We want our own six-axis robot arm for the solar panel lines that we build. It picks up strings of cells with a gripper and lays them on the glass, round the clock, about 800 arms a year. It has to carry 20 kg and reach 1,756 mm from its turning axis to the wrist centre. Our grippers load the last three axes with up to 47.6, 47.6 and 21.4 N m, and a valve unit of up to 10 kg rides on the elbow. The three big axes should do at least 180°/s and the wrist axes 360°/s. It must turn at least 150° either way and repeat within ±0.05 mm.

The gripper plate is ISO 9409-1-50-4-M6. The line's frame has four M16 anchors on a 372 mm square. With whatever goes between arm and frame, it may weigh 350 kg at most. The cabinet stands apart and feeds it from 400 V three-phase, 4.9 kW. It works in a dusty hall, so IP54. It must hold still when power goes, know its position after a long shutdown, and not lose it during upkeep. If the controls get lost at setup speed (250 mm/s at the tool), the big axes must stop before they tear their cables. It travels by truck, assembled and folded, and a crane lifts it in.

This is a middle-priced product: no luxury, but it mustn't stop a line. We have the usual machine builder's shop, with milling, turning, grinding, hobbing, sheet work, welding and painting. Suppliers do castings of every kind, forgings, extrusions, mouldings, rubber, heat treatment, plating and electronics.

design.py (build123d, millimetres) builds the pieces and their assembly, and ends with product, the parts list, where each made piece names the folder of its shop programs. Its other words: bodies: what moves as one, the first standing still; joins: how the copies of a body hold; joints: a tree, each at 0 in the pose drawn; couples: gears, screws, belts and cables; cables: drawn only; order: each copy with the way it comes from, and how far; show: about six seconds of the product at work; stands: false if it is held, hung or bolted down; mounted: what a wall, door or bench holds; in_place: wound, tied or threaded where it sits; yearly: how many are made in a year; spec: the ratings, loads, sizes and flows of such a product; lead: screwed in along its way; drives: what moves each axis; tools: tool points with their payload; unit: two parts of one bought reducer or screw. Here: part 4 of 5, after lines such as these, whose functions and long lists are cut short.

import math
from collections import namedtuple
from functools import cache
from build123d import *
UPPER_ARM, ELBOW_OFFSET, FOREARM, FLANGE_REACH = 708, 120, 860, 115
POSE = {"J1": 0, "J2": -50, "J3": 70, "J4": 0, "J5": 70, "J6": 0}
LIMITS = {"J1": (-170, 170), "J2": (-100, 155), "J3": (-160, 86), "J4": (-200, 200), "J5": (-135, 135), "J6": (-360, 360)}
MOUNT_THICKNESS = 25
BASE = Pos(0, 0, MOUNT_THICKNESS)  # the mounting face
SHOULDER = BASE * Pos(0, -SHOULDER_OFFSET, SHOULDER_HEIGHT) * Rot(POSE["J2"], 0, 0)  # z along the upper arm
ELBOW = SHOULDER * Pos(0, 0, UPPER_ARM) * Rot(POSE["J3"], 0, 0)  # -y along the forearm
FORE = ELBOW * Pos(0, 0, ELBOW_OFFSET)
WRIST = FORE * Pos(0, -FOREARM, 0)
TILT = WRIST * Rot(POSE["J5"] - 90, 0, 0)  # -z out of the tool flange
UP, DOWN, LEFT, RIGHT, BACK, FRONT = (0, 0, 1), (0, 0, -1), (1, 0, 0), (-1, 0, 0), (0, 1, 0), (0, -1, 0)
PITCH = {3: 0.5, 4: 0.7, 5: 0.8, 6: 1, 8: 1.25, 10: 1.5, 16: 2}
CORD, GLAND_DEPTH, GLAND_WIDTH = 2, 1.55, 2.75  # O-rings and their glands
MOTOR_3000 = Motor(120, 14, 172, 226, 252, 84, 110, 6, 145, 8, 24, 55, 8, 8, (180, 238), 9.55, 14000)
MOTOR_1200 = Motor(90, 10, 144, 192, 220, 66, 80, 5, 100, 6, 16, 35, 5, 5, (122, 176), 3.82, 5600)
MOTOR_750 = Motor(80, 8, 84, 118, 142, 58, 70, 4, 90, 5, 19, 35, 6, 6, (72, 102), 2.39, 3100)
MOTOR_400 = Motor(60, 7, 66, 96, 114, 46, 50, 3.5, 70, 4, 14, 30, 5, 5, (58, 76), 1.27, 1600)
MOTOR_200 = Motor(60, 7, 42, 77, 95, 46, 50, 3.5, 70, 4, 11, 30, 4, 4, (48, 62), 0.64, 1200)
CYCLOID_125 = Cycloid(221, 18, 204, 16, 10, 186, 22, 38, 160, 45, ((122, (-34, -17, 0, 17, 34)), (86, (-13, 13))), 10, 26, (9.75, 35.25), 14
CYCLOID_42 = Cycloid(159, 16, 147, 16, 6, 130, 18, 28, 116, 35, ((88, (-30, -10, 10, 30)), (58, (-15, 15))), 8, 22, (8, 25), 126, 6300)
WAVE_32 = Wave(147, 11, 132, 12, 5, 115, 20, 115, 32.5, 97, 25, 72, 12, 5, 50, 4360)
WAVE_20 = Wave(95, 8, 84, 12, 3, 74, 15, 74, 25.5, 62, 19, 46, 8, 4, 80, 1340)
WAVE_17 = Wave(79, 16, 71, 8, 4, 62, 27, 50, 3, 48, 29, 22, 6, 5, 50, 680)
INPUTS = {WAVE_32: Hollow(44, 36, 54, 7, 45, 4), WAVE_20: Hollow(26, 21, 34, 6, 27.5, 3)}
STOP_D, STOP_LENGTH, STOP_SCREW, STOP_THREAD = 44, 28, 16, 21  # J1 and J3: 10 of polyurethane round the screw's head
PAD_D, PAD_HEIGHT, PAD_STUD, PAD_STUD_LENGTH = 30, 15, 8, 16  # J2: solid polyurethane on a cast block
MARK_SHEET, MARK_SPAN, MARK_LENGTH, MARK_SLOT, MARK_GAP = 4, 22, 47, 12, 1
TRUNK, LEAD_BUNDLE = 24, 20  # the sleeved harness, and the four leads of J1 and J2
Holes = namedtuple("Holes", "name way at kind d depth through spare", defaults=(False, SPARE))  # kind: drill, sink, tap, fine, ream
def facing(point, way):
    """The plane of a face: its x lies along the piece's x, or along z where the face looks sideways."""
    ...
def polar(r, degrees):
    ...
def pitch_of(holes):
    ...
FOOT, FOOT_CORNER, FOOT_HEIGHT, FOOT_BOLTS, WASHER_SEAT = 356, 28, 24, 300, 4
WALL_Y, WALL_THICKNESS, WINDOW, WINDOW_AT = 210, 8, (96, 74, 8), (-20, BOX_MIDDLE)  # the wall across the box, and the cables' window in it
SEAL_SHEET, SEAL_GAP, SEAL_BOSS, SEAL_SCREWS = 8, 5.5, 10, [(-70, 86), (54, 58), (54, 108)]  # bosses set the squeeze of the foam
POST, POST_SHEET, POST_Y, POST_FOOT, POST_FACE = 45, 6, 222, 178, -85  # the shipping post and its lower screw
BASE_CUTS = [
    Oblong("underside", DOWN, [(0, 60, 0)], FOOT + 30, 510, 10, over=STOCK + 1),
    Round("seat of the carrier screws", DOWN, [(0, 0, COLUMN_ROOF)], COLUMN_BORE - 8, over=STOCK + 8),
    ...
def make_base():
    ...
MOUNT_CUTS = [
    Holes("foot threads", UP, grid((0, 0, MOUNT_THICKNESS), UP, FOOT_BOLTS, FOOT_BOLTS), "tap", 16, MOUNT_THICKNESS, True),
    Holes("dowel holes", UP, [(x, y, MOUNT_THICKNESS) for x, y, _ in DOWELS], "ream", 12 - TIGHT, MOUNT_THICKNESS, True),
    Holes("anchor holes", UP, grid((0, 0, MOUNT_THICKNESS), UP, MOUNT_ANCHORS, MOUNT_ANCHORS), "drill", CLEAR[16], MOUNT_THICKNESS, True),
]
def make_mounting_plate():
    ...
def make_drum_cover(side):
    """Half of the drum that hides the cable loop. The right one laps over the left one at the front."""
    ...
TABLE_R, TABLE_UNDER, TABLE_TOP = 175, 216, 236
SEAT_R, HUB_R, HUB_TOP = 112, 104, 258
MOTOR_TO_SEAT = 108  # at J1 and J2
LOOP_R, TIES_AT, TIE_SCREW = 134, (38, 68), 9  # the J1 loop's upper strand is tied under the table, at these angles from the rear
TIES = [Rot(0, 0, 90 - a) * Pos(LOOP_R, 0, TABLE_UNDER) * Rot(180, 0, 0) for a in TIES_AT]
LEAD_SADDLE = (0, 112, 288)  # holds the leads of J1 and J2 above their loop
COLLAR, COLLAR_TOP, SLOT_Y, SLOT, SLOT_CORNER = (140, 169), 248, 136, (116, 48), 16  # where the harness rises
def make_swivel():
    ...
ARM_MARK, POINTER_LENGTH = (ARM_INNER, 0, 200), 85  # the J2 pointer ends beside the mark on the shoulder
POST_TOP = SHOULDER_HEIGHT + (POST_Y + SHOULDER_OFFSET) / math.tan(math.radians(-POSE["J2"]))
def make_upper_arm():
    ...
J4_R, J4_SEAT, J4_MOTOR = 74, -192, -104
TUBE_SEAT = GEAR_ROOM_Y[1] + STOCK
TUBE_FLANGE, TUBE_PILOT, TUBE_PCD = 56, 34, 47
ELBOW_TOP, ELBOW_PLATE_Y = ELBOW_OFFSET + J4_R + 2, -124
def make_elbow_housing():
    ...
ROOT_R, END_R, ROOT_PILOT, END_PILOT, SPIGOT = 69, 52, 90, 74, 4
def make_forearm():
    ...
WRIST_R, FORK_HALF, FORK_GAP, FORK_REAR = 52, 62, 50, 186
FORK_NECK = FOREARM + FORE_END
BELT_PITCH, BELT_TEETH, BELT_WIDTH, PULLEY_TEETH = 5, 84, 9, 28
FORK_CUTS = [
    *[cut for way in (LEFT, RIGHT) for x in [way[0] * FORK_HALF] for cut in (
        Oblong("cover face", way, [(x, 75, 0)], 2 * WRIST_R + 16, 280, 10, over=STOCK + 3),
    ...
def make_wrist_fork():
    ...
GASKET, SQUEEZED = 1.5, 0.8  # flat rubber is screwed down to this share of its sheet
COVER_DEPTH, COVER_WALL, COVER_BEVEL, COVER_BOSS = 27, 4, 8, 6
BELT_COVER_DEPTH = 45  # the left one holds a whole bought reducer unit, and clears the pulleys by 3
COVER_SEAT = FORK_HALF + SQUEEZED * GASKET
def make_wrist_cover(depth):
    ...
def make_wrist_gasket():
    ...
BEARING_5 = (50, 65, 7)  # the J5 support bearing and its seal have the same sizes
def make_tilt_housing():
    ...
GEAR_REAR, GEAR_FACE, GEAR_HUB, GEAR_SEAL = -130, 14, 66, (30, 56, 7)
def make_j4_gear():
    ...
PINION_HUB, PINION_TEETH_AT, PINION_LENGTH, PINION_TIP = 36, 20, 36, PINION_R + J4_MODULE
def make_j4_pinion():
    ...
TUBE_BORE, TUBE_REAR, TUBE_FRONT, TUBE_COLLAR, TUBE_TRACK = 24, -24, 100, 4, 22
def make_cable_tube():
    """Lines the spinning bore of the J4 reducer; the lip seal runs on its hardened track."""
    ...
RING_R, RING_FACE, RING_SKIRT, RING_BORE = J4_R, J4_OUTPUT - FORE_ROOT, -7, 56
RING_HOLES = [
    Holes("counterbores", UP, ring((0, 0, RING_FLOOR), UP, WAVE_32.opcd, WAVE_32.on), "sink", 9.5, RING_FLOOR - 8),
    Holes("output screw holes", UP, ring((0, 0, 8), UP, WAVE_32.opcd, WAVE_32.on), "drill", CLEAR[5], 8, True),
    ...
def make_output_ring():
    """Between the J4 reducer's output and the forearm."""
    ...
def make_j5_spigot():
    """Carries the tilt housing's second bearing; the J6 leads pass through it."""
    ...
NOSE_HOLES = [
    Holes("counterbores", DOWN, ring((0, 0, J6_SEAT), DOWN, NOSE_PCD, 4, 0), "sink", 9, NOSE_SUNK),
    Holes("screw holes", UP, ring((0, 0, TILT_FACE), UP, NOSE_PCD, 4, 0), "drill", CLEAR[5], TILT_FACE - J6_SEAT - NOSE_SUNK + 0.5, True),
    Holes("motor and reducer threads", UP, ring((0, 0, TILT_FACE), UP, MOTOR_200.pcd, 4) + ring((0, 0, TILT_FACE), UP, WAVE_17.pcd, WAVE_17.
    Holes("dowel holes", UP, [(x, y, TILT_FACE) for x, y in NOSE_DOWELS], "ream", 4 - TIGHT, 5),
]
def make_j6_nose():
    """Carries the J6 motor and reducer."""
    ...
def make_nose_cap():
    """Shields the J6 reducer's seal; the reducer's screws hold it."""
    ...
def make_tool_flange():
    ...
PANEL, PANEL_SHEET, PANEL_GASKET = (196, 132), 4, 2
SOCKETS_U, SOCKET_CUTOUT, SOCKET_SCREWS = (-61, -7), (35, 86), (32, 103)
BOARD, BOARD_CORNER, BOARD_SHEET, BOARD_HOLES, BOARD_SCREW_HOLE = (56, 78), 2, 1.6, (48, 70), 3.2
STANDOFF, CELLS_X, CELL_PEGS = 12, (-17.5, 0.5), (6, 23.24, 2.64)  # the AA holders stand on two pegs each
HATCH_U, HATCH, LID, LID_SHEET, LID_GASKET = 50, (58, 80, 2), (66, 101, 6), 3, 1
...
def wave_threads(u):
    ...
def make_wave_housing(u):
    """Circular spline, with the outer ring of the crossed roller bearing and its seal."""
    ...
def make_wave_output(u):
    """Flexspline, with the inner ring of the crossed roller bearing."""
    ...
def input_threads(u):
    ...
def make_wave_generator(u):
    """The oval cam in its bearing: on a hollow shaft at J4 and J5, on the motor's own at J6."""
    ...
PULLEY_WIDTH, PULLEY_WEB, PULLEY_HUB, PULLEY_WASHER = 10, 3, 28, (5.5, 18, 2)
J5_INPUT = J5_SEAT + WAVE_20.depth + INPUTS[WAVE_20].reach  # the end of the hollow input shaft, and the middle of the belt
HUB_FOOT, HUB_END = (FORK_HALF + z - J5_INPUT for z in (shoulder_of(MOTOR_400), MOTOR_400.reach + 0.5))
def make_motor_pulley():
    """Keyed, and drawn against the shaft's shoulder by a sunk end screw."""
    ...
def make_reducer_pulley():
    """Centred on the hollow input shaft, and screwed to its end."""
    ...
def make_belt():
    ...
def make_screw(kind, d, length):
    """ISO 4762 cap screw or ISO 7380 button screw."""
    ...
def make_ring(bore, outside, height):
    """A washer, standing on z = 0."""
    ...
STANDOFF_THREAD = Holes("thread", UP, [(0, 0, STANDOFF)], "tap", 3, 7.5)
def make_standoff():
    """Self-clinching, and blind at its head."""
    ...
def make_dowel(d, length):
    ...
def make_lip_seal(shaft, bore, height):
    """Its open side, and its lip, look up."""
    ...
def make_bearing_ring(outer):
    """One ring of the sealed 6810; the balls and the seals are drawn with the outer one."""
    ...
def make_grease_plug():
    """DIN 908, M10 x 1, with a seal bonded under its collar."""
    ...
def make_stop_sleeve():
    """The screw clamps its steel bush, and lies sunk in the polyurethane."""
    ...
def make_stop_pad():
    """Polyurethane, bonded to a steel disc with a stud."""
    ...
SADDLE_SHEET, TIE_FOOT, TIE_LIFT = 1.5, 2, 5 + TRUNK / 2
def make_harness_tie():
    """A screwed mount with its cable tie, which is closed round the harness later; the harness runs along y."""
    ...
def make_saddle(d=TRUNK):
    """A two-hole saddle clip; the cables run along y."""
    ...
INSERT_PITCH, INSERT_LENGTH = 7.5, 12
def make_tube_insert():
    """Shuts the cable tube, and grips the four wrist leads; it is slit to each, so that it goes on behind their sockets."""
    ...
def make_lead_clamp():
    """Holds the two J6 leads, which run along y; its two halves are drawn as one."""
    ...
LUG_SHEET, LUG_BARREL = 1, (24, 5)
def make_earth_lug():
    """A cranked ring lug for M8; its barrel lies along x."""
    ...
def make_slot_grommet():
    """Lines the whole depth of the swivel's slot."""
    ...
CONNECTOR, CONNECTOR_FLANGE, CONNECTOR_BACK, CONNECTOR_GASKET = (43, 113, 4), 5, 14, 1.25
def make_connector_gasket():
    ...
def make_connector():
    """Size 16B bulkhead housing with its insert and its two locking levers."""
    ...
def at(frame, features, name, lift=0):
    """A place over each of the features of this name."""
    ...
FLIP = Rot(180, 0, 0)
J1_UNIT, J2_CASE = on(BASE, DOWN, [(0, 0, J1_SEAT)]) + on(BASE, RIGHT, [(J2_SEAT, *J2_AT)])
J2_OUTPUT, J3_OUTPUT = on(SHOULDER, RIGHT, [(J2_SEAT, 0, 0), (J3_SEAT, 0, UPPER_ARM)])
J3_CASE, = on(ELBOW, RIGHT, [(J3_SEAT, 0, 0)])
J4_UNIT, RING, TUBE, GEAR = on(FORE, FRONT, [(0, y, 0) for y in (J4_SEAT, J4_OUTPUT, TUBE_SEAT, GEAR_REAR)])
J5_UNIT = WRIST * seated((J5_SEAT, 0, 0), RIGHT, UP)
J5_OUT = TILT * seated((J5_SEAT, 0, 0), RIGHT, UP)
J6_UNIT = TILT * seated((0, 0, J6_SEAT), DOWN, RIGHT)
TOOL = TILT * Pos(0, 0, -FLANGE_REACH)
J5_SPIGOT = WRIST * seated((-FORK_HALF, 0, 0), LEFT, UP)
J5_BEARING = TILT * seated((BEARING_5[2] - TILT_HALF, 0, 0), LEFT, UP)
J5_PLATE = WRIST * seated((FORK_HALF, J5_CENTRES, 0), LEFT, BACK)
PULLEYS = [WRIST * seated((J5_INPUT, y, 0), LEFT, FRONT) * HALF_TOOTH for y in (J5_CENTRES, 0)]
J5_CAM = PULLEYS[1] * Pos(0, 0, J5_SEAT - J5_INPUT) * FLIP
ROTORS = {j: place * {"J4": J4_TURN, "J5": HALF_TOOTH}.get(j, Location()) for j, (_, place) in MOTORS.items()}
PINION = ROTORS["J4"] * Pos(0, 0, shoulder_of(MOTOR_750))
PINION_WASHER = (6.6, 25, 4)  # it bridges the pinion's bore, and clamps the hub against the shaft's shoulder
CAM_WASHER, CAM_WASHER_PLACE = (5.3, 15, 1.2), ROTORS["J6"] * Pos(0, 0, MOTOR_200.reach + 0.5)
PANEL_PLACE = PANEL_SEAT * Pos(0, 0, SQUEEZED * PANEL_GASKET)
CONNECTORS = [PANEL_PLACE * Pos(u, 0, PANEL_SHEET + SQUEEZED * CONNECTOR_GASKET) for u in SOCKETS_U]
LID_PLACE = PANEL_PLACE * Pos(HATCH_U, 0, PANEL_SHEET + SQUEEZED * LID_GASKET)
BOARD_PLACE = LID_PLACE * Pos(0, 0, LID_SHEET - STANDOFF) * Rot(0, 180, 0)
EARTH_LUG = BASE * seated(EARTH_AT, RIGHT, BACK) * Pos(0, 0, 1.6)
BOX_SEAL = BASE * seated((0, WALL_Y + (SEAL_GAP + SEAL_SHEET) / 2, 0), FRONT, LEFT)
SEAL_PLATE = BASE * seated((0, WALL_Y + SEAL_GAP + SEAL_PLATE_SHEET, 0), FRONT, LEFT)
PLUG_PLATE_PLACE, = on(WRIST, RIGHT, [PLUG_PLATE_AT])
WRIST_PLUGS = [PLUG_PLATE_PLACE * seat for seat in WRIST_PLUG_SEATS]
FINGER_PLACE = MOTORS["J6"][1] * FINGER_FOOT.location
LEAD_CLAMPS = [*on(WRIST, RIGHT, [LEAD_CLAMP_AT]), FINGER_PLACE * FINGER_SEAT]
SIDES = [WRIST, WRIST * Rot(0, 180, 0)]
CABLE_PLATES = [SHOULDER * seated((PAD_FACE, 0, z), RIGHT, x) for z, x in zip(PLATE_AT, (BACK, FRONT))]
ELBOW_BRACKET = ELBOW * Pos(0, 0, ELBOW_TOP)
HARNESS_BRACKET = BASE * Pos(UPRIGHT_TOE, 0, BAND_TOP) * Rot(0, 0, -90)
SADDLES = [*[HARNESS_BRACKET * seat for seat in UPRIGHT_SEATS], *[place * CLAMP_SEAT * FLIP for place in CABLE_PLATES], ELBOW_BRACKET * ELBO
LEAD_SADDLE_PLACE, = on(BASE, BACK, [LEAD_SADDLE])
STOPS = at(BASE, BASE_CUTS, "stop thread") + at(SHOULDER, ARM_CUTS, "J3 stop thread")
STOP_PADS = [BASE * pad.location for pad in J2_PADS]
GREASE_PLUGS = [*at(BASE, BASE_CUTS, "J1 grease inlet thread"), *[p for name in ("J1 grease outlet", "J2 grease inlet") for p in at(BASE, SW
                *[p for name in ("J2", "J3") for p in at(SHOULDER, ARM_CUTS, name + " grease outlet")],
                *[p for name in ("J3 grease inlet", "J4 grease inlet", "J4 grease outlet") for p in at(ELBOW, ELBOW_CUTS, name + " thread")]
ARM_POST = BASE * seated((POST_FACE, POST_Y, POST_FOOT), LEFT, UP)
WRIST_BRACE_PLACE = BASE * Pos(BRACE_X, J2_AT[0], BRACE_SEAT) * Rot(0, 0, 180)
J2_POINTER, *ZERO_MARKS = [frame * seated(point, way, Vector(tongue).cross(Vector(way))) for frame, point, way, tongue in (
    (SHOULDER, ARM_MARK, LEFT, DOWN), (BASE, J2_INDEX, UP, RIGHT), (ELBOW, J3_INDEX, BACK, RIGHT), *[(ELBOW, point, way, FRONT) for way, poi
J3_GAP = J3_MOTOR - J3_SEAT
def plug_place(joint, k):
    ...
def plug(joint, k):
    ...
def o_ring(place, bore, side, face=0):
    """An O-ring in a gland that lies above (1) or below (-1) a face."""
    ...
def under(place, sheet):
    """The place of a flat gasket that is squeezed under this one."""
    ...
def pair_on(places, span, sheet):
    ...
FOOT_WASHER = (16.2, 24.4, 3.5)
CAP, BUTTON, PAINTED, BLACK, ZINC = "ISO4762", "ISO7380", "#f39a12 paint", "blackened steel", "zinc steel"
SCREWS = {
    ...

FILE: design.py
    "J2 pointer screw": (BUTTON, 4, 10, BLACK, "upper arm", pair_on([J2_POINTER], MARK_SPAN, MARK_SHEET)),
    "J2 mark screw": (BUTTON, 4, 10, BLACK, "swivel", pair_on(ZERO_MARKS[:1], MARK_SPAN, MARK_SHEET)),
    "J3 mark screw": (BUTTON, 4, 10, BLACK, "elbow", pair_on(ZERO_MARKS[1:2], MARK_SPAN, MARK_SHEET)),
    "J4 mark screw": (BUTTON, 4, 10, ZINC, "elbow", pair_on(ZERO_MARKS[2:], MARK_SPAN, MARK_SHEET)),
    "Holding-down screw": (CAP, 16, 45, ZINC, "base", at(BASE, BASE_CUTS, "washer seats", FOOT_WASHER[2] - WASHER_SEAT)),
    "Lower post screw": (CAP, 8, 16, ZINC, "lower post screw", [ARM_POST * FLIP]),
    "Upper post screw": (CAP, 8, 16, ZINC, "upper post screw", [ARM_POST * Pos(POST_TOP - POST_FOOT, 0, POST_SHEET)]),
    "Lower brace screw": (CAP, 8, 12, BLACK, "lower brace screw", [WRIST_BRACE_PLACE * Pos(0, 0, BRACE_SHEET)]),
    "Upper brace screw": (CAP, 6, 10, BLACK, "upper brace screw", [WRIST_BRACE_PLACE * BRACE_HEAD * FLIP]),
}


def screws(name):
    kind, d, length, _, _, places = SCREWS[name]
    return [place * make_screw(kind, d, length) for place in places]


# ---------------------------------------------------------------- harness
def run(body, frame, *points):
    return [(body, (frame * Pos(*p)).position, None) for p in points]


def through(body, place, way):
    """A point that the cable passes along this direction of the place."""
    return [(body, place.position, (place * Pos(*way)).position - place.position)]


def bends(body, frame, *points):
    """The arcs of a wrist lead in the corners between these points."""
    stops = []
    for a, b, c in zip(*(map(Vector, points[k:]) for k in range(3))):
        into, out = (b - a).normalized(), (c - b).normalized()
        half = math.radians(into.get_angle(out)) / 2
        reach, sag = LEAD_BEND * math.tan(half), LEAD_BEND / math.cos(half) - LEAD_BEND
        for point, way in ((b - into * reach, into), (b + (out - into).normalized() * sag, into + out), (b + out * reach, out)):
            stops += through(body, frame * Pos(point), way)
    return stops


def round_about(body, frame, r, angles):
    return [stop for a in angles for stop in through(body, frame * Rot(0, 0, a) * Pos(r, 0, 0), BACK)]


def into_plug(body, joint, k):
    _, height, outlet = plug_size(MOTORS[joint][0], k)
    return through(body, plug_place(joint, k) * Pos(outlet, 0, height), RIGHT)


def cable(d, finish, *legs):
    stations = [s for leg in legs for s in leg]
    ways = []
    for k, (_, p, way) in enumerate(stations):
        before, after = stations[max(k - 1, 0)][1], stations[min(k + 1, len(stations) - 1)][1]
        ways.append((way or (after - before if k in (0, len(stations) - 1) else (p - before).normalized() * (after - p).length + (after - p).normalized() * (p - before).length)).normalized())
    return {"d": d, "finish": finish, "through": [[body, [round(v, 2) for v in p], [round(v, 3) for v in way]] for (body, p, _), way in zip(stations, ways)]}


def round_column(r, degrees, z):
    """A point in the drum, at this angle from the rear toward the robot's left."""
    return (*polar(r, 90 - degrees), z)


def rolling_loop(r, low, high):
    """The U-bend between column and cover. It rolls half as far as J1 turns, and stays short of the saddle on the floor."""
    bend = (high - low) / 2

    def on_bend(a):
        return Vector(round_column(r, LOOP_AT + math.degrees(1.08 * bend * math.cos(math.radians(a)) / r), low + bend + bend * math.sin(math.radians(a))))

    arc = [stop for a in range(-90, 91, 30) for stop in through("base", BASE * Pos(on_bend(a)), on_bend(a + 0.1) - on_bend(a - 0.1))]
    return run("base", BASE, round_column(r, LOOP_AT - 30, low)) + arc + run("swivel", BASE, *(round_column(r, LOOP_AT - a, high) for a in (30, 60)))


def in_saddle(body, k, way):
    return through(body, SADDLES[k] * Pos(0, 0, TRUNK / 2 + 0.2), way)


def in_tie(place):
    return through("swivel", BASE * place * Pos(0, 0, TIE_LIFT), FRONT)


def at_connector(k, u, v, way=DOWN):
    return through("base", CONNECTORS[k] * Pos(u, v, -CONNECTOR_BACK), way)


def in_seal(k, lean=0):
    x, z, _ = SEAL_CABLES[k]
    return through("base", BASE * Pos(x, WALL_Y + SEAL_GAP / 2, z), (lean, -1, -0.15))


def shoulder_lead(joint, k, level, x, lift, *above):
    """A lead of J1 or J2. It is tied beside the harness in the drum, and rises at x through the swivel's slot into a saddle, which the four fill."""
    low, high, r = 46 + level, 186 - level, SEAT_R + 6
    return cable(*LEADS[k], at_connector(k, *((-6, -32) if joint == "J1" else (8, -20))), in_seal(k + (2 if joint == "J1" else 4)),
                 run("base", BASE, (SOCKETS_U[k] * 0.4 + 6, 146, low + 32), round_column(r, 36, low + 12), round_column(r, 70, low), round_column(r, 100, low)),
                 rolling_loop(r, low, high), run("swivel", BASE, round_column(r, 75, high), round_column(r, 50, high), round_column(r + 2, 21 + x / 2, high + 3)), through("swivel", BASE * Pos(x, LEAD_SADDLE[1] + 3 + 0.75 * lift, high + 54), UP),
                 through("swivel", LEAD_SADDLE_PLACE * Pos(x, 0, lift), FRONT), run("swivel", BASE, *above), into_plug("swivel", joint, k))


def elbow_lead(joint, k, d, y, z, *above):
    """A lead of J3 or J4, from the end of the harness."""
    return cable(d, LEADS[k][1], through("elbow", BREAKOUT * Pos(0, y, z), LEFT), run("elbow", ELBOW, *above), into_plug("elbow", joint, k))


def on_wrist_plug(n, along):
    """A point on the axis of a wrist connector, in the wrist's coordinates."""
    return (WRIST.inverse() * WRIST_PLUGS[n] * Pos(along, 0, WRIST_SOCKET[2] / 2)).position


def wrist_lead(n, across, up):
    """The harness's lead for J5 or J6. It runs through the hollow J4, twists in the forearm's length, and passes behind the J5 motor to its socket."""
    x, z, end = across * INSERT_PITCH / 2, up * INSERT_PITCH / 2, on_wrist_plug(n, WRIST_SOCKET[0])
    tube = [stop for y in (TUBE_SEAT - TUBE_REAR + 6, TUBE_SEAT - TUBE_FRONT) for stop in through("elbow", FORE * Pos(x, y, z), FRONT)]
    start, neck = (ELBOW.inverse() * BREAKOUT * Pos(0, -x, -z)).position, Vector(0, FORK_NECK, 0.6 * end.Z)
    return cable(WRIST_LEAD, LEADS[n % 2][1], through("elbow", ELBOW * Pos(start), LEFT),
                 bends("elbow", ELBOW, start, (10 + x, start.Y, start.Z), (10 + x, 6 - z, start.Z), (10 + x, 6 - z, ELBOW_OFFSET + z), (x, -40, ELBOW_OFFSET + z), (x, J4_MOTOR, ELBOW_OFFSET + z)),
                 tube, run("forearm", FORE, (x + 16, -420, z - 12)), through("forearm", WRIST * Pos(neck), FRONT),
                 bends("forearm", WRIST, neck, (0, FORK_REAR, neck.Z), end + (0, 14, 0), end), through("forearm", WRIST * Pos(end), FRONT))


def j5_lead(k):
    """A lead of the J5 motor; it turns forward of the motor, through the cheek's window, and back to its plug."""
    start, end = (WRIST.inverse() * plug_place("J5", k) * Pos(0, 0, -OUTLET_DEPTH)).position, on_wrist_plug(k, -WRIST_PLUG)
    return cable(WRIST_LEAD, LEADS[k][1], bends("forearm", WRIST, start, start - (0, LEAD_BEND, 0), end - (0, LEAD_BEND, 0), end))


def j6_lead(k, x, heading):
    """A lead of the J6 motor. Between its two clamps it is coiled round the J5 axis like a clock spring, at this x, so that J5 bends it and doesn't twist it."""
    side = (2 * k - 1) * CLAMP_PITCH / 2
    out = TILT * seated((x, 0, side), LEFT, BACK) * Rot(0, 0, heading)
    return cable(WRIST_LEAD, LEADS[k][1], through("tilt", plug_place("J6", k) * Pos(0, 0, -OUTLET_DEPTH), UP), through("tilt", LEAD_CLAMPS[1] * Pos(-side, 0, CLAMP_LIFT), FRONT),
                 bends("tilt", out, UP, (0, 0, 0), LEFT), round_about("tilt", out * Pos(LEAD_BEND, LEAD_BEND), LEAD_BEND, range(-45, 46 - heading // 2, 37)),
                 round_about("forearm", WRIST * seated((x, 0, 0), LEFT, BACK), COIL_R, range(70, 281, 35)),
                 *[through("forearm", LEAD_CLAMPS[0] * Pos(-side, s * CLAMP_BLOCK[1] / 2, CLAMP_LIFT), BACK) for s in (-1, 1)], through("forearm", WRIST * Pos(on_wrist_plug(2 + k, -WRIST_PLUG)), BACK))


LEAD_BEND, COIL_R = 3 * WRIST_LEAD, 39
GREY, LOOP_AT = "#a9a7a6 plastic", 160
LEADS = [(10, "#c9a08a plastic"), (6, "#b4b2ae plastic")]  # power with brake, and encoder
BREAKOUT = ELBOW * Pos(*ELBOW_TRUNK) * Pos(32, 12, ELBOW_TOP - TRUNK / 2 - 0.2)
# In the drum the harness lies in a self-supporting conduit, tied under the table. The loops at J2 and J3 are long enough for a radius of three and a half diameters,
# which shrinks by a twentieth in the last 10 degrees of J2 forward.
HARNESS = [*run("base", BASE, round_column(137, 28, 43)), *in_saddle("base", 5, FRONT), *run("base", BASE, round_column(137, 96, 37)), *rolling_loop(LOOP_R, 37, TABLE_UNDER - TIE_LIFT),
           *in_tie(TIES[1]), *in_tie(TIES[0]), *run("swivel", BASE, (3, SLOT_Y + 3, 225), (-39, 152, 261), (-102, 161, 272), (-149, 132, 277)), *in_saddle("swivel", 0, FRONT), *in_saddle("swivel", 1, FRONT),
           *run("swivel", BASE, (-163, -50, 264), (-153, -130, 267), (-175, -197, 307), (-214, -214, 372), (-230, -182, 437)), *in_saddle("upper arm", 2, BACK),
           *run("upper arm", SHOULDER, (-151, 0, 98)), *through("upper arm", SHOULDER * Pos(-137, 0, 150), UP), *through("upper arm", SHOULDER * Pos(-137, 0, 488), UP), *run("upper arm", SHOULDER, (-151, 0, 540)),
           *in_saddle("upper arm", 3, FRONT), *run("upper arm", SHOULDER, (-245, 3, 641), (-265, -36, 698)), *run("elbow", SHOULDER, (-242, -113, 720), (-197, -161, 698), (-127, -188, 679)), *in_saddle("elbow", 4, BACK), *through("elbow", BREAKOUT, LEFT)]
CABLES = [
    cable(TRUNK, GREY, at_connector(0, 0, 8), in_seal(0, 0.35), run("base", BASE, (-4, 156, 52)), HARNESS),
    cable(12, LEADS[1][1], at_connector(1, 0, 8), in_seal(1), run("base", BASE, (16, 156, 52)), HARNESS),  # the four encoder leads, inside the same sleeve, are drawn as one
    shoulder_lead("J1", 0, 30, -5, 10, (-5, 117, 350)), shoulder_lead("J1", 1, 20, 0, 17, (3, 127, 350), (50, 92, 440), (56, 72, 488)),
    shoulder_lead("J2", 0, 0, 5, 10, (32, 118, 344), (120, 70, 338), (205, -40, 338)), shoulder_lead("J2", 1, 11, 0, 3.3, (24, 110, 356), (125, 72, 354), (250, -50, 360)),
    elbow_lead("J3", 0, 8, -7, -3, (12, -62, 166), (20, -64, 130), (22, -62, 96), (54, -54, 66), (92, -59, 72), (120, -66.5, 76), (139, -72, 66)),
    elbow_lead("J3", 1, 6, -1, -7, (12, -53, 162), (20, -53, 130), (22, -50, 94), (54, -40, 64), (130, -28, 72), (184, -44, 88), (199, -65, 70)),
    elbow_lead("J4", 0, 6, 0, 6, (40, -46, 176), (100, -35, 173)), elbow_lead("J4", 1, 5, 6, 4, (40, -32, 174), (102, -7, 170)),
    wrist_lead(0, 1, 1), wrist_lead(1, -1, 1), wrist_lead(2, 1, -1), wrist_lead(3, -1, -1), j5_lead(0), j5_lead(1), j6_lead(0, -74, 0), j6_lead(1, -80.5, -60),
    cable(4, "red plastic", through("base", BOARD_PLACE * Pos(21, 0, BOARD_SHEET + 7.5), UP), run("base", PANEL_PLACE, (34, 12, -33), (54, 24, -39), (72, 0, -39), (52, -26, -38), (18, -33, -35)),
          at_connector(1, 6, -35, UP)),  # its slack lets the lid come out by 100
    cable(4, "#7fae2b plastic", through("base", EARTH_LUG * Pos(LUG_BARREL[0], 0, LUG_BARREL[1]), LEFT), run("base", BASE, (-105, 294, 28)), through("base", CONNECTORS[0] * Pos(-21.5, 42, 14), LEFT)),
]


if __name__ == "__main__":
    assembly = Compound(children=[
        Location() * make_mounting_plate(),  # Mounting plate-1
        *[place * make_dowel(12, 45) for place in at(Location(), MOUNT_CUTS, "dowel holes", -MOUNT_THICKNESS + 2)],  # Foot dowel
        BASE * make_base(),  # Base-1
        BASE * make_drum_cover(1),  # Left drum cover-1
        BASE * make_drum_cover(-1),  # Right drum cover-1
        under(PANEL_PLACE, PANEL_GASKET) * make_panel_gasket(),  # Panel gasket-1
        PANEL_PLACE * make_connector_panel(),  # Connector panel-1
        *[under(place, CONNECTOR_GASKET) * make_connector_gasket() for place in CONNECTORS],  # Connector gasket
        CONNECTORS[0] * make_connector(),  # Power connector-1
        CONNECTORS[1] * make_connector(),  # Encoder connector-1
        *[place * FLIP * make_standoff() for place in at(LID_PLACE, LID_HOLES, "standoff holes")],  # Standoff
        BOARD_PLACE * make_battery_board(),  # Battery board-1
        under(LID_PLACE, LID_GASKET) * make_lid_gasket(),  # Lid gasket-1
        LID_PLACE * make_battery_lid(),  # Battery lid-1
        *[place * make_ring(*FOOT_WASHER) for place in at(BASE, BASE_CUTS, "washer seats", -WASHER_SEAT)],  # Foot washer
        *[place * make_ring(8.4, 16, 1.6) for place in at(BASE, BASE_CUTS, "earth thread")],  # Earth washer
        EARTH_LUG * make_earth_lug(),  # Earth lug-1
        EARTH_LUG * Pos(0, 0, LUG_SHEET) * make_ring(8.1, 14.8, 2),  # Earth lock washer-1
        BOX_SEAL * make_box_seal(),  # Box seal-1
        SEAL_PLATE * make_seal_plate(),  # Seal plate-1
        BASE * make_swivel(),  # Swivel-1
        BASE * Pos(0, SLOT_Y, COLLAR_TOP) * make_slot_grommet(),  # Slot grommet-1
        SHOULDER * make_upper_arm(),  # Upper arm-1
        ELBOW * make_elbow_housing(),  # Elbow housing-1
        RING * make_output_ring(),  # J4 output ring-1
        FORE * make_forearm(),  # Forearm-1
        WRIST * make_wrist_fork(),  # Wrist fork-1
        *[under(side * seated((COVER_SEAT, 0, 0), LEFT, BACK), GASKET) * make_wrist_gasket() for side in SIDES],  # Wrist gasket
        SIDES[0] * make_wrist_cover(BELT_COVER_DEPTH),  # Belt cover-1
        SIDES[1] * make_wrist_cover(COVER_DEPTH),  # Wrist cover-1
        TILT * make_tilt_housing(),  # Tilt housing-1
        TILT * make_j6_nose(),  # J6 nose-1
        TILT * make_nose_cap(),  # Nose cap-1
        TOOL * make_tool_flange(),  # Tool flange-1
        *[MOTORS[j][1] * make_motor_stator(MOTOR_3000) for j in ("J1", "J2")],  # Main motor stator
        *[MOTORS[j][1] * make_motor_brake(MOTOR_3000) for j in ("J1", "J2")],  # Main motor brake
        *[MOTORS[j][1] * make_motor_encoder(MOTOR_3000) for j in ("J1", "J2")],  # Main motor encoder
        *[ROTORS[j] * make_motor_rotor(MOTOR_3000) for j in ("J1", "J2")],  # Main motor rotor
        *[ROTORS[j] * key_seat(MOTOR_3000) * make_key(MOTOR_3000) for j in ("J1", "J2")],  # Main motor key
        MOTORS["J3"][1] * make_motor_stator(MOTOR_1200),  # J3 motor stator-1
        MOTORS["J3"][1] * make_motor_brake(MOTOR_1200),  # J3 motor brake-1
        MOTORS["J3"][1] * make_motor_encoder(MOTOR_1200),  # J3 motor encoder-1
        ROTORS["J3"] * make_motor_rotor(MOTOR_1200),  # J3 motor rotor-1
        ROTORS["J3"] * key_seat(MOTOR_1200) * make_key(MOTOR_1200),  # J3 motor key-1
        MOTORS["J4"][1] * make_motor_stator(MOTOR_750),  # J4 motor stator-1
        MOTORS["J4"][1] * make_motor_brake(MOTOR_750),  # J4 motor brake-1
        MOTORS["J4"][1] * make_motor_encoder(MOTOR_750),  # J4 motor encoder-1
        ROTORS["J4"] * make_motor_rotor(MOTOR_750),  # J4 motor rotor-1
        ROTORS["J4"] * key_seat(MOTOR_750) * make_key(MOTOR_750),  # J4 motor key-1
        MOTORS["J5"][1] * make_motor_stator(MOTOR_400),  # J5 motor stator-1
        MOTORS["J5"][1] * make_motor_brake(MOTOR_400),  # J5 motor brake-1
        MOTORS["J5"][1] * make_motor_encoder(MOTOR_400),  # J5 motor encoder-1
        ROTORS["J5"] * make_motor_rotor(MOTOR_400),  # J5 motor rotor-1
        ROTORS["J5"] * key_seat(MOTOR_400) * make_key(MOTOR_400),  # J5 motor key-1
        MOTORS["J6"][1] * make_motor_stator(MOTOR_200),  # J6 motor stator-1
        MOTORS["J6"][1] * make_motor_brake(MOTOR_200),  # J6 motor brake-1
        MOTORS["J6"][1] * make_motor_encoder(MOTOR_200),  # J6 motor encoder-1
        ROTORS["J6"] * make_motor_rotor(MOTOR_200),  # J6 motor rotor-1
        ROTORS["J6"] * key_seat(MOTOR_200) * make_key(MOTOR_200),  # J6 motor key-1
        *[plug(j, 0) for j in ("J1", "J2", "J3")],  # Power plug
        *[plug(j, 1) for j in ("J1", "J2", "J3")],  # Encoder plug
        *[plug("J4", k) for k in (0, 1)],  # J4 plug
        PLUG_PLATE_PLACE * make_plug_plate(),  # Plug plate-1
        *[place * make_wrist_socket() for place in WRIST_PLUGS],  # Wrist socket
        *[place * make_wrist_plug() for place in WRIST_PLUGS],  # Wrist plug
        *[place * make_cycloid_case(CYCLOID_125) for place in (J1_UNIT, J2_CASE)],  # Main reducer case
        *[place * make_cycloid_carrier(CYCLOID_125) for place in (J1_UNIT, J2_OUTPUT)],  # Main reducer carrier
        *[ROTORS[j] * make_input_gear(CYCLOID_125, MOTOR_3000, MOTOR_TO_SEAT) for j in ("J1", "J2")],  # Main input gear
        J3_CASE * make_cycloid_case(CYCLOID_42),  # J3 reducer case-1
        J3_OUTPUT * make_cycloid_carrier(CYCLOID_42),  # J3 reducer carrier-1
        ROTORS["J3"] * make_input_gear(CYCLOID_42, MOTOR_1200, J3_GAP),  # J3 input gear-1
        J4_UNIT * make_wave_housing(WAVE_32),  # J4 circular spline-1
        J4_UNIT * make_wave_output(WAVE_32),  # J4 flexspline-1
        J4_UNIT * make_wave_generator(WAVE_32),  # J4 wave generator-1
        J5_UNIT * make_wave_housing(WAVE_20),  # J5 circular spline-1
        J5_OUT * make_wave_output(WAVE_20),  # J5 flexspline-1
        J5_CAM * make_wave_generator(WAVE_20),  # J5 wave generator-1
        J6_UNIT * make_wave_housing(WAVE_17),  # J6 circular spline-1
        J6_UNIT * make_wave_output(WAVE_17),  # J6 flexspline-1
        J6_UNIT * make_wave_generator(WAVE_17),  # J6 wave generator-1
        GEAR * make_j4_gear(),  # J4 gear-1
        PINION * make_j4_pinion(),  # J4 pinion-1
        PINION * Pos(0, 0, PINION_LENGTH) * make_ring(*PINION_WASHER),  # Pinion washer-1
        TUBE * make_cable_tube(),  # Cable tube-1
        TUBE * Pos(0, 0, TUBE_REAR + 2) * make_tube_insert(),  # Tube insert-1
        FINGER_PLACE * make_lead_finger(),  # Lead finger-1
        *[place * make_lead_clamp() for place in LEAD_CLAMPS],  # Lead clamp
        GEAR * Pos(0, 0, GEAR_SEAL[2]) * FLIP * make_lip_seal(*GEAR_SEAL),  # J4 lip seal-1
        J5_PLATE * make_j5_motor_plate(),  # J5 motor plate-1
        *[place * make_ring(4.3, 9, 0.8) for place in at(WRIST, FORK_CUTS, "motor plate threads", MOTOR_PLATE_SHEET)],  # Plate washer
        PULLEYS[0] * make_motor_pulley(),  # Motor pulley-1
        PULLEYS[0] * Pos(0, 0, HUB_END) * make_ring(*PULLEY_WASHER),  # Pulley washer-1
        PULLEYS[1] * make_reducer_pulley(),  # Reducer pulley-1
        WRIST * seated((J5_INPUT, 0, 0), LEFT, BACK) * make_belt(),  # Belt-1
        J5_SPIGOT * make_j5_spigot(),  # J5 spigot-1
        J5_BEARING * make_bearing_ring(True),  # J5 bearing outer ring-1
        J5_BEARING * make_bearing_ring(False),  # J5 bearing inner ring-1
        J5_BEARING * FLIP * make_lip_seal(*BEARING_5),  # J5 lip seal-1
        CAM_WASHER_PLACE * make_ring(*CAM_WASHER),  # Cam washer-1

        *[place * make_dowel(6, 14) for place in at(RING, RING_HOLES, "dowel hole", -8)],  # Forearm dowel
        *[place * make_dowel(4, 12) for place in at(WRIST, FORK_CUTS, "neck dowel hole", -7)],  # Wrist dowel
        *[place * make_dowel(4, 10) for place in at(TILT, NOSE_HOLES, "dowel holes", -5)],  # Nose dowel
        *[o_ring(place, CYCLOID_125.pilot, -1) for place in (J1_UNIT, J2_CASE)],  # Main case O-ring
        *[o_ring(place, carrier_ring(CYCLOID_125), -1, CYCLOID_125.face) for place in (J1_UNIT, J2_OUTPUT)],  # Main carrier O-ring
        *[o_ring(MOTORS[j][1], MOTOR_3000.pilot, 1) for j in ("J1", "J2")],  # Main motor O-ring
        o_ring(J3_CASE, CYCLOID_42.pilot, -1),  # J3 case O-ring-1
        o_ring(J3_OUTPUT, carrier_ring(CYCLOID_42), -1, CYCLOID_42.face),  # J3 carrier O-ring-1
        o_ring(MOTORS["J3"][1], MOTOR_1200.pilot, 1),  # J3 motor O-ring-1
        o_ring(J4_UNIT, WAVE_32.rear, -1),  # J4 case O-ring-1
        o_ring(MOTORS["J4"][1], MOTOR_750.pilot, 1),  # J4 motor O-ring-1
        o_ring(TUBE, TUBE_PILOT, -1),  # Tube O-ring-1
        o_ring(RING, ROOT_PILOT, -1, RING_FACE),  # Forearm O-ring-1
        o_ring(WRIST * facing((0, FORK_NECK, 0), BACK).location, END_PILOT, -1),  # Wrist O-ring-1
        *[o_ring(place, MOTOR_200.pilot, side) for place, side in ((MOTORS["J6"][1], 1), (J6_UNIT, -1))],  # Nose O-ring
        *[place * make_grease_plug() for place in GREASE_PLUGS],  # Grease plug
        *[place * make_stop_sleeve() for place in STOPS],  # Stop sleeve
        *[place * make_stop_pad() for place in STOP_PADS],  # Stop pad
        *[BASE * place * make_harness_tie() for place in TIES],  # Harness tie
        HARNESS_BRACKET * make_harness_bracket(),  # Harness bracket-1
        *[place * make_cable_plate() for place in CABLE_PLATES],  # Cable plate
        ELBOW_BRACKET * make_elbow_bracket(),  # Elbow bracket-1
        *[place * make_saddle() for place in SADDLES],  # Saddle
        LEAD_SADDLE_PLACE * make_saddle(LEAD_BUNDLE),  # Lead saddle-1
        *[place * make_zero_mark(MARK_LENGTH) for place in ZERO_MARKS],  # Zero mark
        J2_POINTER * make_zero_mark(POINTER_LENGTH),  # J2 pointer-1
        ARM_POST * make_arm_post(),  # Arm post-1
        WRIST_BRACE_PLACE * make_wrist_brace(),  # Wrist brace-1
        *screws("J1 case screw"),  # J1 case screw
        *screws("J1 carrier screw"),  # J1 carrier screw
        *screws("J1 motor screw"),  # J1 motor screw
        *screws("J1 gear screw"),  # J1 gear screw
        *screws("J2 case screw"),  # J2 case screw
        *screws("J2 carrier screw"),  # J2 carrier screw
        *screws("J2 motor screw"),  # J2 motor screw
        *screws("J2 gear screw"),  # J2 gear screw
        *screws("J3 case screw"),  # J3 case screw
        *screws("J3 carrier screw"),  # J3 carrier screw
        *screws("J3 motor screw"),  # J3 motor screw
        *screws("J3 gear screw"),  # J3 gear screw
        *screws("J4 case screw"),  # J4 case screw
        *screws("J4 output screw"),  # J4 output screw
        *screws("J4 motor screw"),  # J4 motor screw
        *screws("J4 gear screw"),  # J4 gear screw
        *screws("J4 pinion screw"),  # J4 pinion screw
        *screws("Cable tube screw"),  # Cable tube screw
        *screws("Forearm screw"),  # Forearm screw
        *screws("Wrist screw"),  # Wrist screw
        *screws("J5 case screw"),  # J5 case screw
        *screws("J5 output screw"),  # J5 output screw
        *screws("J5 spigot screw"),  # J5 spigot screw
        *screws("J5 motor screw"),  # J5 motor screw
        *screws("J5 plate screw"),  # J5 plate screw
        *screws("Motor pulley screw"),  # Motor pulley screw
        *screws("Reducer pulley screw"),  # Reducer pulley screw
        *screws("Left cover screw"),  # Left cover screw
        *screws("Right cover screw"),  # Right cover screw
        *screws("J6 motor screw"),  # J6 motor screw
        *screws("J6 cam screw"),  # J6 cam screw
        *screws("Nose screw"),  # Nose screw
        *screws("J6 case screw"),  # J6 case screw
        *screws("Flange screw"),  # Flange screw
        *screws("Front cover screw"),  # Front cover screw
        *screws("Left drum screw"),  # Left drum screw
        *screws("Right drum screw"),  # Right drum screw
        *screws("Panel screw"),  # Panel screw
        *screws("Connector screw"),  # Connector screw
        *screws("Lid screw"),  # Lid screw
        *screws("Seal plate screw"),  # Seal plate screw
        *screws("Lead clamp screw"),  # Lead clamp screw
        *screws("Finger clamp screw"),  # Finger clamp screw
        *screws("Finger screw"),  # Finger screw
        *screws("Plug plate screw"),  # Plug plate screw
        *screws("Socket screw"),  # Socket screw
        *screws("Board screw"),  # Board screw
        *screws("Earth screw"),  # Earth screw
        *screws("J1 stop screw"),  # J1 stop screw
        *screws("J3 stop screw"),  # J3 stop screw
        *screws("Base saddle screw"),  # Base saddle screw
        *screws("Swivel saddle screw"),  # Swivel saddle screw
        *screws("Harness bracket screw"),  # Harness bracket screw
        *screws("Tie screw"),  # Tie screw
        *screws("Lead saddle screw"),  # Lead saddle screw
        *screws("Arm saddle screw"),  # Arm saddle screw
        *screws("Elbow saddle screw"),  # Elbow saddle screw
        *screws("Cable plate screw"),  # Cable plate screw
        *screws("Bracket screw"),  # Bracket screw
        *screws("J2 pointer screw"),  # J2 pointer screw
        *screws("J2 mark screw"),  # J2 mark screw
        *screws("J3 mark screw"),  # J3 mark screw
        *screws("J4 mark screw"),  # J4 mark screw
        *screws("Holding-down screw"),  # Holding-down screw
        *screws("Lower post screw"),  # Lower post screw
        *screws("Upper post screw"),  # Upper post screw
        *screws("Lower brace screw"),  # Lower brace screw
        *screws("Upper brace screw"),  # Upper brace screw
    ])


# ---------------------------------------------------------------- product
def every(name, *numbers):
    """The copies of a kind of screw, or these copies of any piece."""
    return [f"{name}-{k}" for k in numbers or range(1, len(SCREWS[name][5]) + 1)]


def first(*names):
    return [name + "-1" for name in names]


def screws_on(body):
    return [copy for name, spec in SCREWS.items() if spec[4] == body for copy in every(name)]


def female(holes):
    return [{"male": False, "d": holes.d, "pitch": pitch_of(holes), "from": list(p), "to": list(Vector(p) - Vector(holes.way) * holes.depth)} for p in holes.at]


def made(name, material, finish):
    return {name: {"folder": name.lower().replace(" ", "_"), "material": material, "finish": finish}}


def bought(name, what, material, finish, grams, **more):
    return {name: {"bought": what, "material": material, "finish": finish, "grams": round(grams, 1), **more}}


def male(d, pitch, length):
    return [{"male": True, "d": d, "pitch": pitch, "from": [0, 0, 0], "to": [0, 0, -length]}]


def socket_threads(m, start, end):
    return [{"male": True, "d": d, "pitch": 1, "from": [socket_base(m, k) + 1, 0, -z], "to": [socket_base(m, k) + height, 0, -z]}
            for k, z in enumerate(m.sockets) for d, height in [socket_size(m, k)] if height and start < z < end]


def coupling_ring(m, k):
    return female(Holes("", DOWN, [(0, 0, 0)], "fine", *socket_size(m, k)))


def motor_pieces(name, m, watts):
    what = f"AC servo motor {watts} W, {m.torque} N m, {m.side} flange, shaft {m.shaft} x {m.reach}, with shaft seal, thermal protector, 24 V brake and absolute encoder"
    end = female(Holes("", UP, [(0, 0, m.reach)], "tap", m.tap, 2 * m.tap + 2))
    return {**bought(name + " motor stator", what, "aluminium 6063-T6", "black paint", 0.56 * m.grams, threads=socket_threads(m, 0, m.stator)), **bought(name + " motor rotor", what, "steel C45", "bright steel", 0.24 * m.grams, threads=end),
            **bought(name + " motor brake", what, "steel C45", "black paint", 0.17 * m.grams, threads=socket_threads(m, m.stator, m.brake) + female(FINGER_THREADS) * (m is MOTOR_200)),
            **bought(name + " motor encoder", what, "aluminium A380", "black paint", 0.03 * m.grams, threads=socket_threads(m, m.brake, m.length)),
            **bought(name + " motor key", f"parallel key DIN 6885 A {m.key} x {key_height(m)} x {key_place(m)[0]}", "steel C45", "bright steel", m.key * key_height(m) * key_place(m)[0] * 0.0074)}


def cycloid_pieces(name, u, size, torque):
    what = f"cycloidal reducer, size {size}, {u.ratio} to 1, {torque} N m, with main bearings, seal and input gear"
    return {**bought(name + " reducer case", what, "alloy steel 42CrMo4", PAINTED, 0.33 * u.grams), **bought(name + " input gear", what, "case-hardening steel 16MnCr5", "ground steel", 0.025 * u.grams),
            **bought(name + " reducer carrier", what, "bearing steel 100Cr6", "grey steel", 0.645 * u.grams, threads=female(carrier_threads(u)))}


def wave_pieces(name, u, kind, torque, finish):
    what = f"strain wave reducer, {kind}, {u.ratio} to 1, {torque} N m on average, with crossed roller bearing"
    return {**bought(name + " circular spline", what, "alloy steel 42CrMo4", finish, 0.66 * u.grams),
            **bought(name + " flexspline", what, "bearing steel 100Cr6", "bright steel", 0.19 * u.grams, threads=female(wave_threads(u))),
            **bought(name + " wave generator", what, "alloy steel 42CrMo4", "bright steel", 0.15 * u.grams, threads=female(input_threads(u)) if u in INPUTS else [])}


def motor(name, k=1):
    return [f"{name} motor {part}-{k}" for part in ("stator", "brake", "encoder")]


def way_of(place, way=UP):
    return [round(v, 5) for v in (place * Pos(*way)).position - place.position]


def hinge(name, on_body, moves, place, way=UP):
    limits = {"range": [v - POSE[name] for v in LIMITS[name]]} if name in LIMITS else {}
    return {"name": name, "type": "hinge", "on": on_body, "moves": moves, "at": [round(v, 4) for v in place.position], "axis": way_of(place, way), **limits}


def brace_screw(name, on_body):
    _, d, length, _, body, (place,) = SCREWS[name]
    return {**hinge(body, on_body, body, place), "type": "screw", "pitch": PITCH[d], "range": [0, 360 * math.ceil(length / PITCH[d])], "comes_out": True}


def taken_off(body, on_body, place, way, distance):
    return {**hinge(body + " off", on_body, body, place), "type": "slide", "axis": way_of(BASE, way), "range": [0, distance], "loose": True, "after": {n: a for n, a in SLACKENED.items() if body in n}}


def put(copies, place=BASE, way=UP, travel=60):
    return {"put": [copies] if isinstance(copies, str) else copies, "from": way_of(place, way), "travel": travel}


def drive_in(name, *numbers):
    """A step that drives screws along their own axis."""
    _, _, length, _, _, places = SCREWS[name]
    return put(every(name, *numbers), places[numbers[0] - 1 if numbers else 0], UP, length + 25)


def from_pockets(name, frame, rise):
    """Screws that are laid into their pockets in pairs, and then driven."""
    places, steps = SCREWS[name][5], []
    for k in range(4):
        out = way_of(frame, max((UP, DOWN, LEFT, RIGHT), key=lambda way: Vector(way_of(frame, way)).dot(places[k].position - frame.position)))
        steps.append({"put": every(name, k + 1, k + 5), "path": [[rise * v for v in way_of(places[k])], [80 * v for v in out]]})
    return steps


def group(name, start, *steps):
    return {"group": name, "steps": [{"put": [start] if isinstance(start, str) else start}, *steps]}


def geared_motor(joint, name, k, gear, *more):
    """A motor with its key and gear, built on the bench."""
    return group(joint + " motor", [*motor(name, k), f"{name} motor rotor-{k}"], put(f"{name} motor key-{k}", ROTORS[joint], LEFT, 15), put(gear, ROTORS[joint], UP, 70), *more)


def marked(k, screw, *numbers):
    return [put(f"Zero mark-{k}", ZERO_MARKS[k - 1]), drive_in(screw, *numbers)]


def plugged(joint, power, encoder):
    return [put(copy, plug_place(joint, k), UP, 40) for k, copy in enumerate((power, encoder))]


def ports(*numbers):
    return [put(f"Grease plug-{k}", GREASE_PLUGS[k - 1], UP, 20) for k in numbers]


# The foundry delivers the iron stress relieved and the A356 aged to T6
IRON, LIGHT_ALLOY, SHEET, NBR, PLATE_BLACK = "ductile iron", "aluminium A356", "mild steel S235", "rubber NBR", "black paint"
CARBON_STEEL, ALLOY_STEEL, BAR_ALLOY = "steel C45", "alloy steel 42CrMo4", "aluminium 6061-T6"
O_RINGS = {"Main case": CYCLOID_125.pilot, "Main carrier": carrier_ring(CYCLOID_125), "Main motor": MOTOR_3000.pilot, "J3 case": CYCLOID_42.pilot, "J3 carrier": carrier_ring(CYCLOID_42),
           "J3 motor": MOTOR_1200.pilot, "J4 case": WAVE_32.rear, "J4 motor": MOTOR_750.pilot, "Tube": TUBE_PILOT, "Forearm": ROOT_PILOT, "Wrist": END_PILOT, "Nose": MOTOR_200.pilot}
BRACE_SCREWS = {"Lower post screw": "base", "Upper post screw": "upper arm", "Lower brace screw": "swivel", "Upper brace screw": "forearm"}
SLACKENED = {name.lower(): 360 for name in BRACE_SCREWS}
J5_BEARING_NAME = "thin section ball bearing 6810-2RS C3, 50 x 65 x 7"
PULLEY_NAME = f"timing pulley HTD 5M, {PULLEY_TEETH} teeth, {BELT_WIDTH} mm belt"
WRIST_CONNECTOR = "latched wire-to-wire connector, 8 crimp contacts 3 apart, 600 V 8.5 A, keyed"

product = {
    "name": "Six-axis industrial robot arm, 20 kg, 1,756 mm",
    "yearly": 800,
    "pieces": {
        **made("Mounting plate", SHEET, "white paint"), **made("Base", IRON, PAINTED), **made("Swivel", IRON, PAINTED), **made("Upper arm", IRON, PAINTED), **made("Elbow housing", IRON, PAINTED),
        **made("Forearm", LIGHT_ALLOY, PAINTED), **made("Wrist fork", LIGHT_ALLOY, PAINTED), **made("Wrist cover", LIGHT_ALLOY, PAINTED), **made("Belt cover", LIGHT_ALLOY, PAINTED), **made("Tilt housing", LIGHT_ALLOY, PAINTED),
        **made("Left drum cover", SHEET, PAINTED), **made("Right drum cover", SHEET, PAINTED), **made("Connector panel", SHEET, PAINTED),
        **made("Battery lid", SHEET, PAINTED), **made("Lid gasket", NBR, "black rubber"), **made("Seal plate", SHEET, ZINC),
        **made("Box seal", "foam", "black foam"), **made("Panel gasket", NBR, "black rubber"), **made("Wrist gasket", NBR, "black rubber"), **made("Battery board", "FR4", "green plastic"),
        **made("J4 gear", ALLOY_STEEL, "bright steel"), **made("J4 pinion", ALLOY_STEEL, "bright steel"), **made("Plug plate", SHEET, ZINC), **made("Lead finger", SHEET, ZINC),
        **made("Cable tube", CARBON_STEEL, BLACK), **made("J4 output ring", BAR_ALLOY, PAINTED), **made("J5 spigot", CARBON_STEEL, BLACK),
        **made("J5 motor plate", SHEET, ZINC), **made("J6 nose", BAR_ALLOY, PAINTED), **made("Nose cap", BAR_ALLOY, PAINTED), **made("Tool flange", ALLOY_STEEL, BLACK),
        **made("Cable plate", SHEET, PLATE_BLACK), **made("Elbow bracket", SHEET, PLATE_BLACK), **made("Harness bracket", SHEET, PLATE_BLACK), **made("Zero mark", SHEET, PLATE_BLACK), **made("J2 pointer", SHEET, PLATE_BLACK),
        **made("Arm post", SHEET, PLATE_BLACK), **made("Wrist brace", SHEET, PLATE_BLACK),
        **motor_pieces("Main", MOTOR_3000, 3000), **motor_pieces("J3", MOTOR_1200, 1200), **motor_pieces("J4", MOTOR_750, 750), **motor_pieces("J5", MOTOR_400, 400), **motor_pieces("J6", MOTOR_200, 200),
        **cycloid_pieces("Main", CYCLOID_125, 125, 1225), **cycloid_pieces("J3", CYCLOID_42, 42, 412),
        **wave_pieces("J4", WAVE_32, "hollow unit 32", 108, PAINTED), **wave_pieces("J5", WAVE_20, "hollow unit 20 with sealed input bearings, high-torque series", 61, "grey steel"), **wave_pieces("J6", WAVE_17, "unit 17", 34, BLACK),
        **bought("Power plug", "right-angle motor plug M23, 6 poles, 630 V 30 A, keyed", "zinc", "nickel", 110, threads=coupling_ring(MOTOR_3000, 0)),
        **bought("Encoder plug", "right-angle encoder plug, 10 poles, keyed", "zinc", "nickel", 55, threads=coupling_ring(MOTOR_3000, 1)),
        **bought("J4 plug", "small right-angle motor plug, 6 poles, 500 V 8 A, keyed to its own socket", "zinc", "nickel", 20, threads=coupling_ring(MOTOR_750, 0)),
        **bought("Wrist plug", "plug of a " + WRIST_CONNECTOR, "PA6", "black plastic", 3), **bought("Wrist socket", "socket, with screw lug, of a " + WRIST_CONNECTOR, "PA6", "black plastic", 3),
        **bought("Power connector", "modular bulkhead connector 16B, 500 V, 6 poles of 40 A, 20 of 16 A, 8 of 10 A, and earth", "aluminium A380", "grey paint", 260),
        **bought("Encoder connector", "rectangular bulkhead connector 16B, 72 poles, 250 V 10 A", "aluminium A380", "grey paint", 250),
        **bought("Connector gasket", "flange gasket for a size 16B housing", NBR, "black rubber", 2), **bought("Slot grommet", "rubber angle strip, cut to length and laid round the slot as a grommet", NBR, "black rubber", 19),
        **bought("Tube insert", f"slit four-hole grommet for an M32 cable gland, leads of {WRIST_LEAD}", NBR, "black rubber", 6), **bought("Lead clamp", f"twin cable clamp for leads of {WRIST_LEAD}", "PA6-GF30", "black plastic", 3),
        **bought("Motor pulley", PULLEY_NAME + ", flanged, with hub, bore 14 H7 and keyway 5", BAR_ALLOY, "aluminium", 62), **bought("Reducer pulley", PULLEY_NAME + ", bored 34 H7, six screw holes", BAR_ALLOY, "aluminium", 14),
        **bought("Belt", f"timing belt HTD 5M, {BELT_WIDTH} wide, endless, {BELT_TEETH * BELT_PITCH} long, {BELT_TEETH} teeth", "rubber", "black rubber", 13),
        **bought("J5 bearing outer ring", J5_BEARING_NAME, "bearing steel 100Cr6", "ground steel", 31), **bought("J5 bearing inner ring", J5_BEARING_NAME, "bearing steel 100Cr6", "ground steel", 21),
        **bought("J4 lip seal", "rotary shaft seal 30 x 56 x 7, type A, FKM", "rubber FKM", "black rubber", 18), **bought("J5 lip seal", "rotary shaft seal 50 x 65 x 7, type A, NBR", NBR, "black rubber", 16),
        **bought("Grease plug", "screw plug DIN908 M10x1 with bonded seal, steel, hexagon socket 5", SHEET, ZINC, 7.3, threads=male(10, 1, 8)),
        **bought("Stop sleeve", f"stop buffer {STOP_D} x {STOP_LENGTH}, polyurethane 95 Shore A on a steel bush, bore 16", "TPU", "black plastic", 60),
        **bought("Stop pad", f"stop buffer {PAD_D} x {PAD_HEIGHT}, polyurethane 95 Shore A on a steel disc, stud M{PAD_STUD}", "TPU", "black plastic", 28, threads=male(PAD_STUD, PITCH[PAD_STUD], PAD_STUD_LENGTH)),
        **bought("Harness tie", "heavy-duty screw mount with cable tie 7.6 wide", "PA6", "black plastic", 2),
        **bought("Saddle", "two-hole saddle clip 24, zinc plated, rubber lined", "steel DC01", ZINC, 17), **bought("Lead saddle", "two-hole cable clamp 20, zinc plated, rubber lined", "steel DC01", ZINC, 15),
        **bought("Pinion washer", "thick shaft end washer for M6, 6.6 x 25 x 4", "steel C45", BLACK, 14), **bought("Pulley washer", "large washer DIN 440 M5, 5.5 x 18 x 2", SHEET, ZINC, 3.6),
        **bought("Foot washer", "spring washer DIN 7980 for M16, 16.2 x 24.4 x 3.5", "spring steel", ZINC, 7),
        **bought("Earth lug", "earth ring lug DIN 46234, M8, 6 mm2", "copper", "nickel", 2), **bought("Earth lock washer", "spring lock washer DIN 127 B8, 8.1 x 14.8 x 2", "spring steel", "nickel", 1.6),
        **bought("Cam washer", "large washer DIN 9021 M5, 5.3 x 15 x 1.2", SHEET, ZINC, 1.5),
        **bought("Standoff", f"blind self-clinching standoff, M3, {STANDOFF} long", SHEET, ZINC, 1, threads=female(STANDOFF_THREAD)),
        "Foot dowel": {"bought": "ISO2338 12x45"}, "Earth washer": {"bought": "ISO7089 M8"}, "Plate washer": {"bought": "ISO7089 M4"},
        "Forearm dowel": {"bought": "ISO2338 6x14"}, "Wrist dowel": {"bought": "ISO2338 4x12"}, "Nose dowel": {"bought": "ISO2338 4x10"},
        **{name + " O-ring": {"bought": f"ORING {bore}x{CORD}", "material": NBR} for name, bore in O_RINGS.items()},
        **{name: {"bought": f"{kind} M{d}x{length}", "finish": finish} for name, (kind, d, length, finish, _, _) in SCREWS.items()},
    },
    "bodies": {
        "base": [*first("Mounting plate", "Base", "Main reducer carrier", "Main carrier O-ring", "Stop sleeve", "Grease plug"), "Saddle-6", *screws_on("base")],
        "swivel": [*first("Swivel", "Slot grommet", "Harness bracket", "Zero mark"), *motor("Main", 1), *motor("Main", 2), *[c for n in ("Main reducer case", "Main case O-ring", "Main motor O-ring", "Power plug", "Encoder plug", "Saddle", "Stop pad", "Harness tie") for c in every(n, 1, 2)],
                   *every("Grease plug", 2, 3), "Lead saddle-1", *screws_on("swivel")],
        "upper arm": [*first("Upper arm", "J3 reducer carrier", "J3 carrier O-ring"), "Main reducer carrier-2", "Main carrier O-ring-2", "Stop sleeve-2", "J2 pointer-1", *every("Cable plate", 1, 2), *every("Saddle", 3, 4),
                      *every("Grease plug", 4, 5), *screws_on("upper arm")],
        "elbow": [*first("Elbow housing", "J3 reducer case", "J3 case O-ring", "J3 motor O-ring", "J4 circular spline", "J4 case O-ring", "J4 motor O-ring", "Cable tube", "Tube O-ring", "Tube insert", "Elbow bracket"),
                  *motor("J3"), *motor("J4"), "Power plug-3", "Encoder plug-3", *every("J4 plug", 1, 2), "Saddle-5", *every("Zero mark", 2, 3, 4), *every("Grease plug", 6, 7, 8), *screws_on("elbow")],
        "forearm": [*first("J4 flexspline", "J4 output ring", "Forearm dowel", "Forearm", "Wrist dowel", "Wrist fork", "J5 circular spline", "J5 motor plate", "J5 spigot", "J5 bearing inner ring", "Belt",
                           "Forearm O-ring", "Wrist O-ring", "Lead clamp", "Plug plate", "Wrist cover", "Belt cover"),
                    *motor("J5"), *every("Wrist gasket", 1, 2), *[c for n in ("Plate washer", "Wrist socket", "Wrist plug") for c in every(n, 1, 2, 3, 4)], *screws_on("forearm")],
        "tilt": [*first("Tilt housing", "J5 flexspline", "J5 bearing outer ring", "J5 lip seal", "J6 nose", "Nose cap", "J6 circular spline", "Lead finger"), *motor("J6"), "Lead clamp-2", *every("Nose O-ring", 1, 2),
                 *every("Nose dowel", 1, 2), *screws_on("tilt")],
        "flange": [*first("Tool flange", "J6 flexspline"), *screws_on("flange")],
        **{f"J{k} rotor": [f"Main motor rotor-{k}", f"Main motor key-{k}", f"Main input gear-{k}", *screws_on(f"J{k} rotor")] for k in (1, 2)},
        "J3 rotor": [*first("J3 motor rotor", "J3 motor key", "J3 input gear"), *screws_on("J3 rotor")],
        "J4 rotor": [*first("J4 motor rotor", "J4 motor key", "J4 pinion", "Pinion washer"), *screws_on("J4 rotor")],
        "J4 input": [*first("J4 wave generator", "J4 gear", "J4 lip seal"), *screws_on("J4 input")],
        "J5 rotor": [*first("J5 motor rotor", "J5 motor key", "Motor pulley", "Pulley washer"), *screws_on("J5 rotor")],
        "J5 input": ["J5 wave generator-1", "Reducer pulley-1", *screws_on("J5 input")],
        "J6 rotor": [*first("J6 motor rotor", "J6 motor key", "J6 wave generator", "Cam washer"), *screws_on("J6 rotor")],
        "post": ["Arm post-1"],
        "brace": ["Wrist brace-1"],
        **{name.lower(): every(name) for name in BRACE_SCREWS},
    },
    # Screwed faces of J4's gear and output, and of the wrist, that have no O-ring are wetted with flange sealant, which isn't drawn
    "joins": [
        *[[copy, "Battery lid-1", "press"] for copy in every("Standoff", 1, 2, 3, 4)],  # the sheet flows into a groove under each head
        ["Slot grommet-1", "Swivel-1", "glue"], ["Tube insert-1", "Cable tube-1", "press"], *[[f"Wrist plug-{k}", f"Wrist socket-{k}", "snap"] for k in (1, 2, 3, 4)],
        ["J4 lip seal-1", "J4 gear-1", "press"], ["J5 lip seal-1", "Tilt housing-1", "press"],  # their rubber rims are 0.3 over size as sold
        ["J5 bearing outer ring-1", "Tilt housing-1", "press"], ["J5 bearing inner ring-1", "J5 spigot-1", "press"],
        *[[copy, "Mounting plate-1", "press"] for copy in every("Foot dowel", 1, 2)], ["Forearm dowel-1", "J4 output ring-1", "press"], ["Wrist dowel-1", "Wrist fork-1", "press"], *[[copy, "J6 nose-1", "press"] for copy in every("Nose dowel", 1, 2)],
    ],
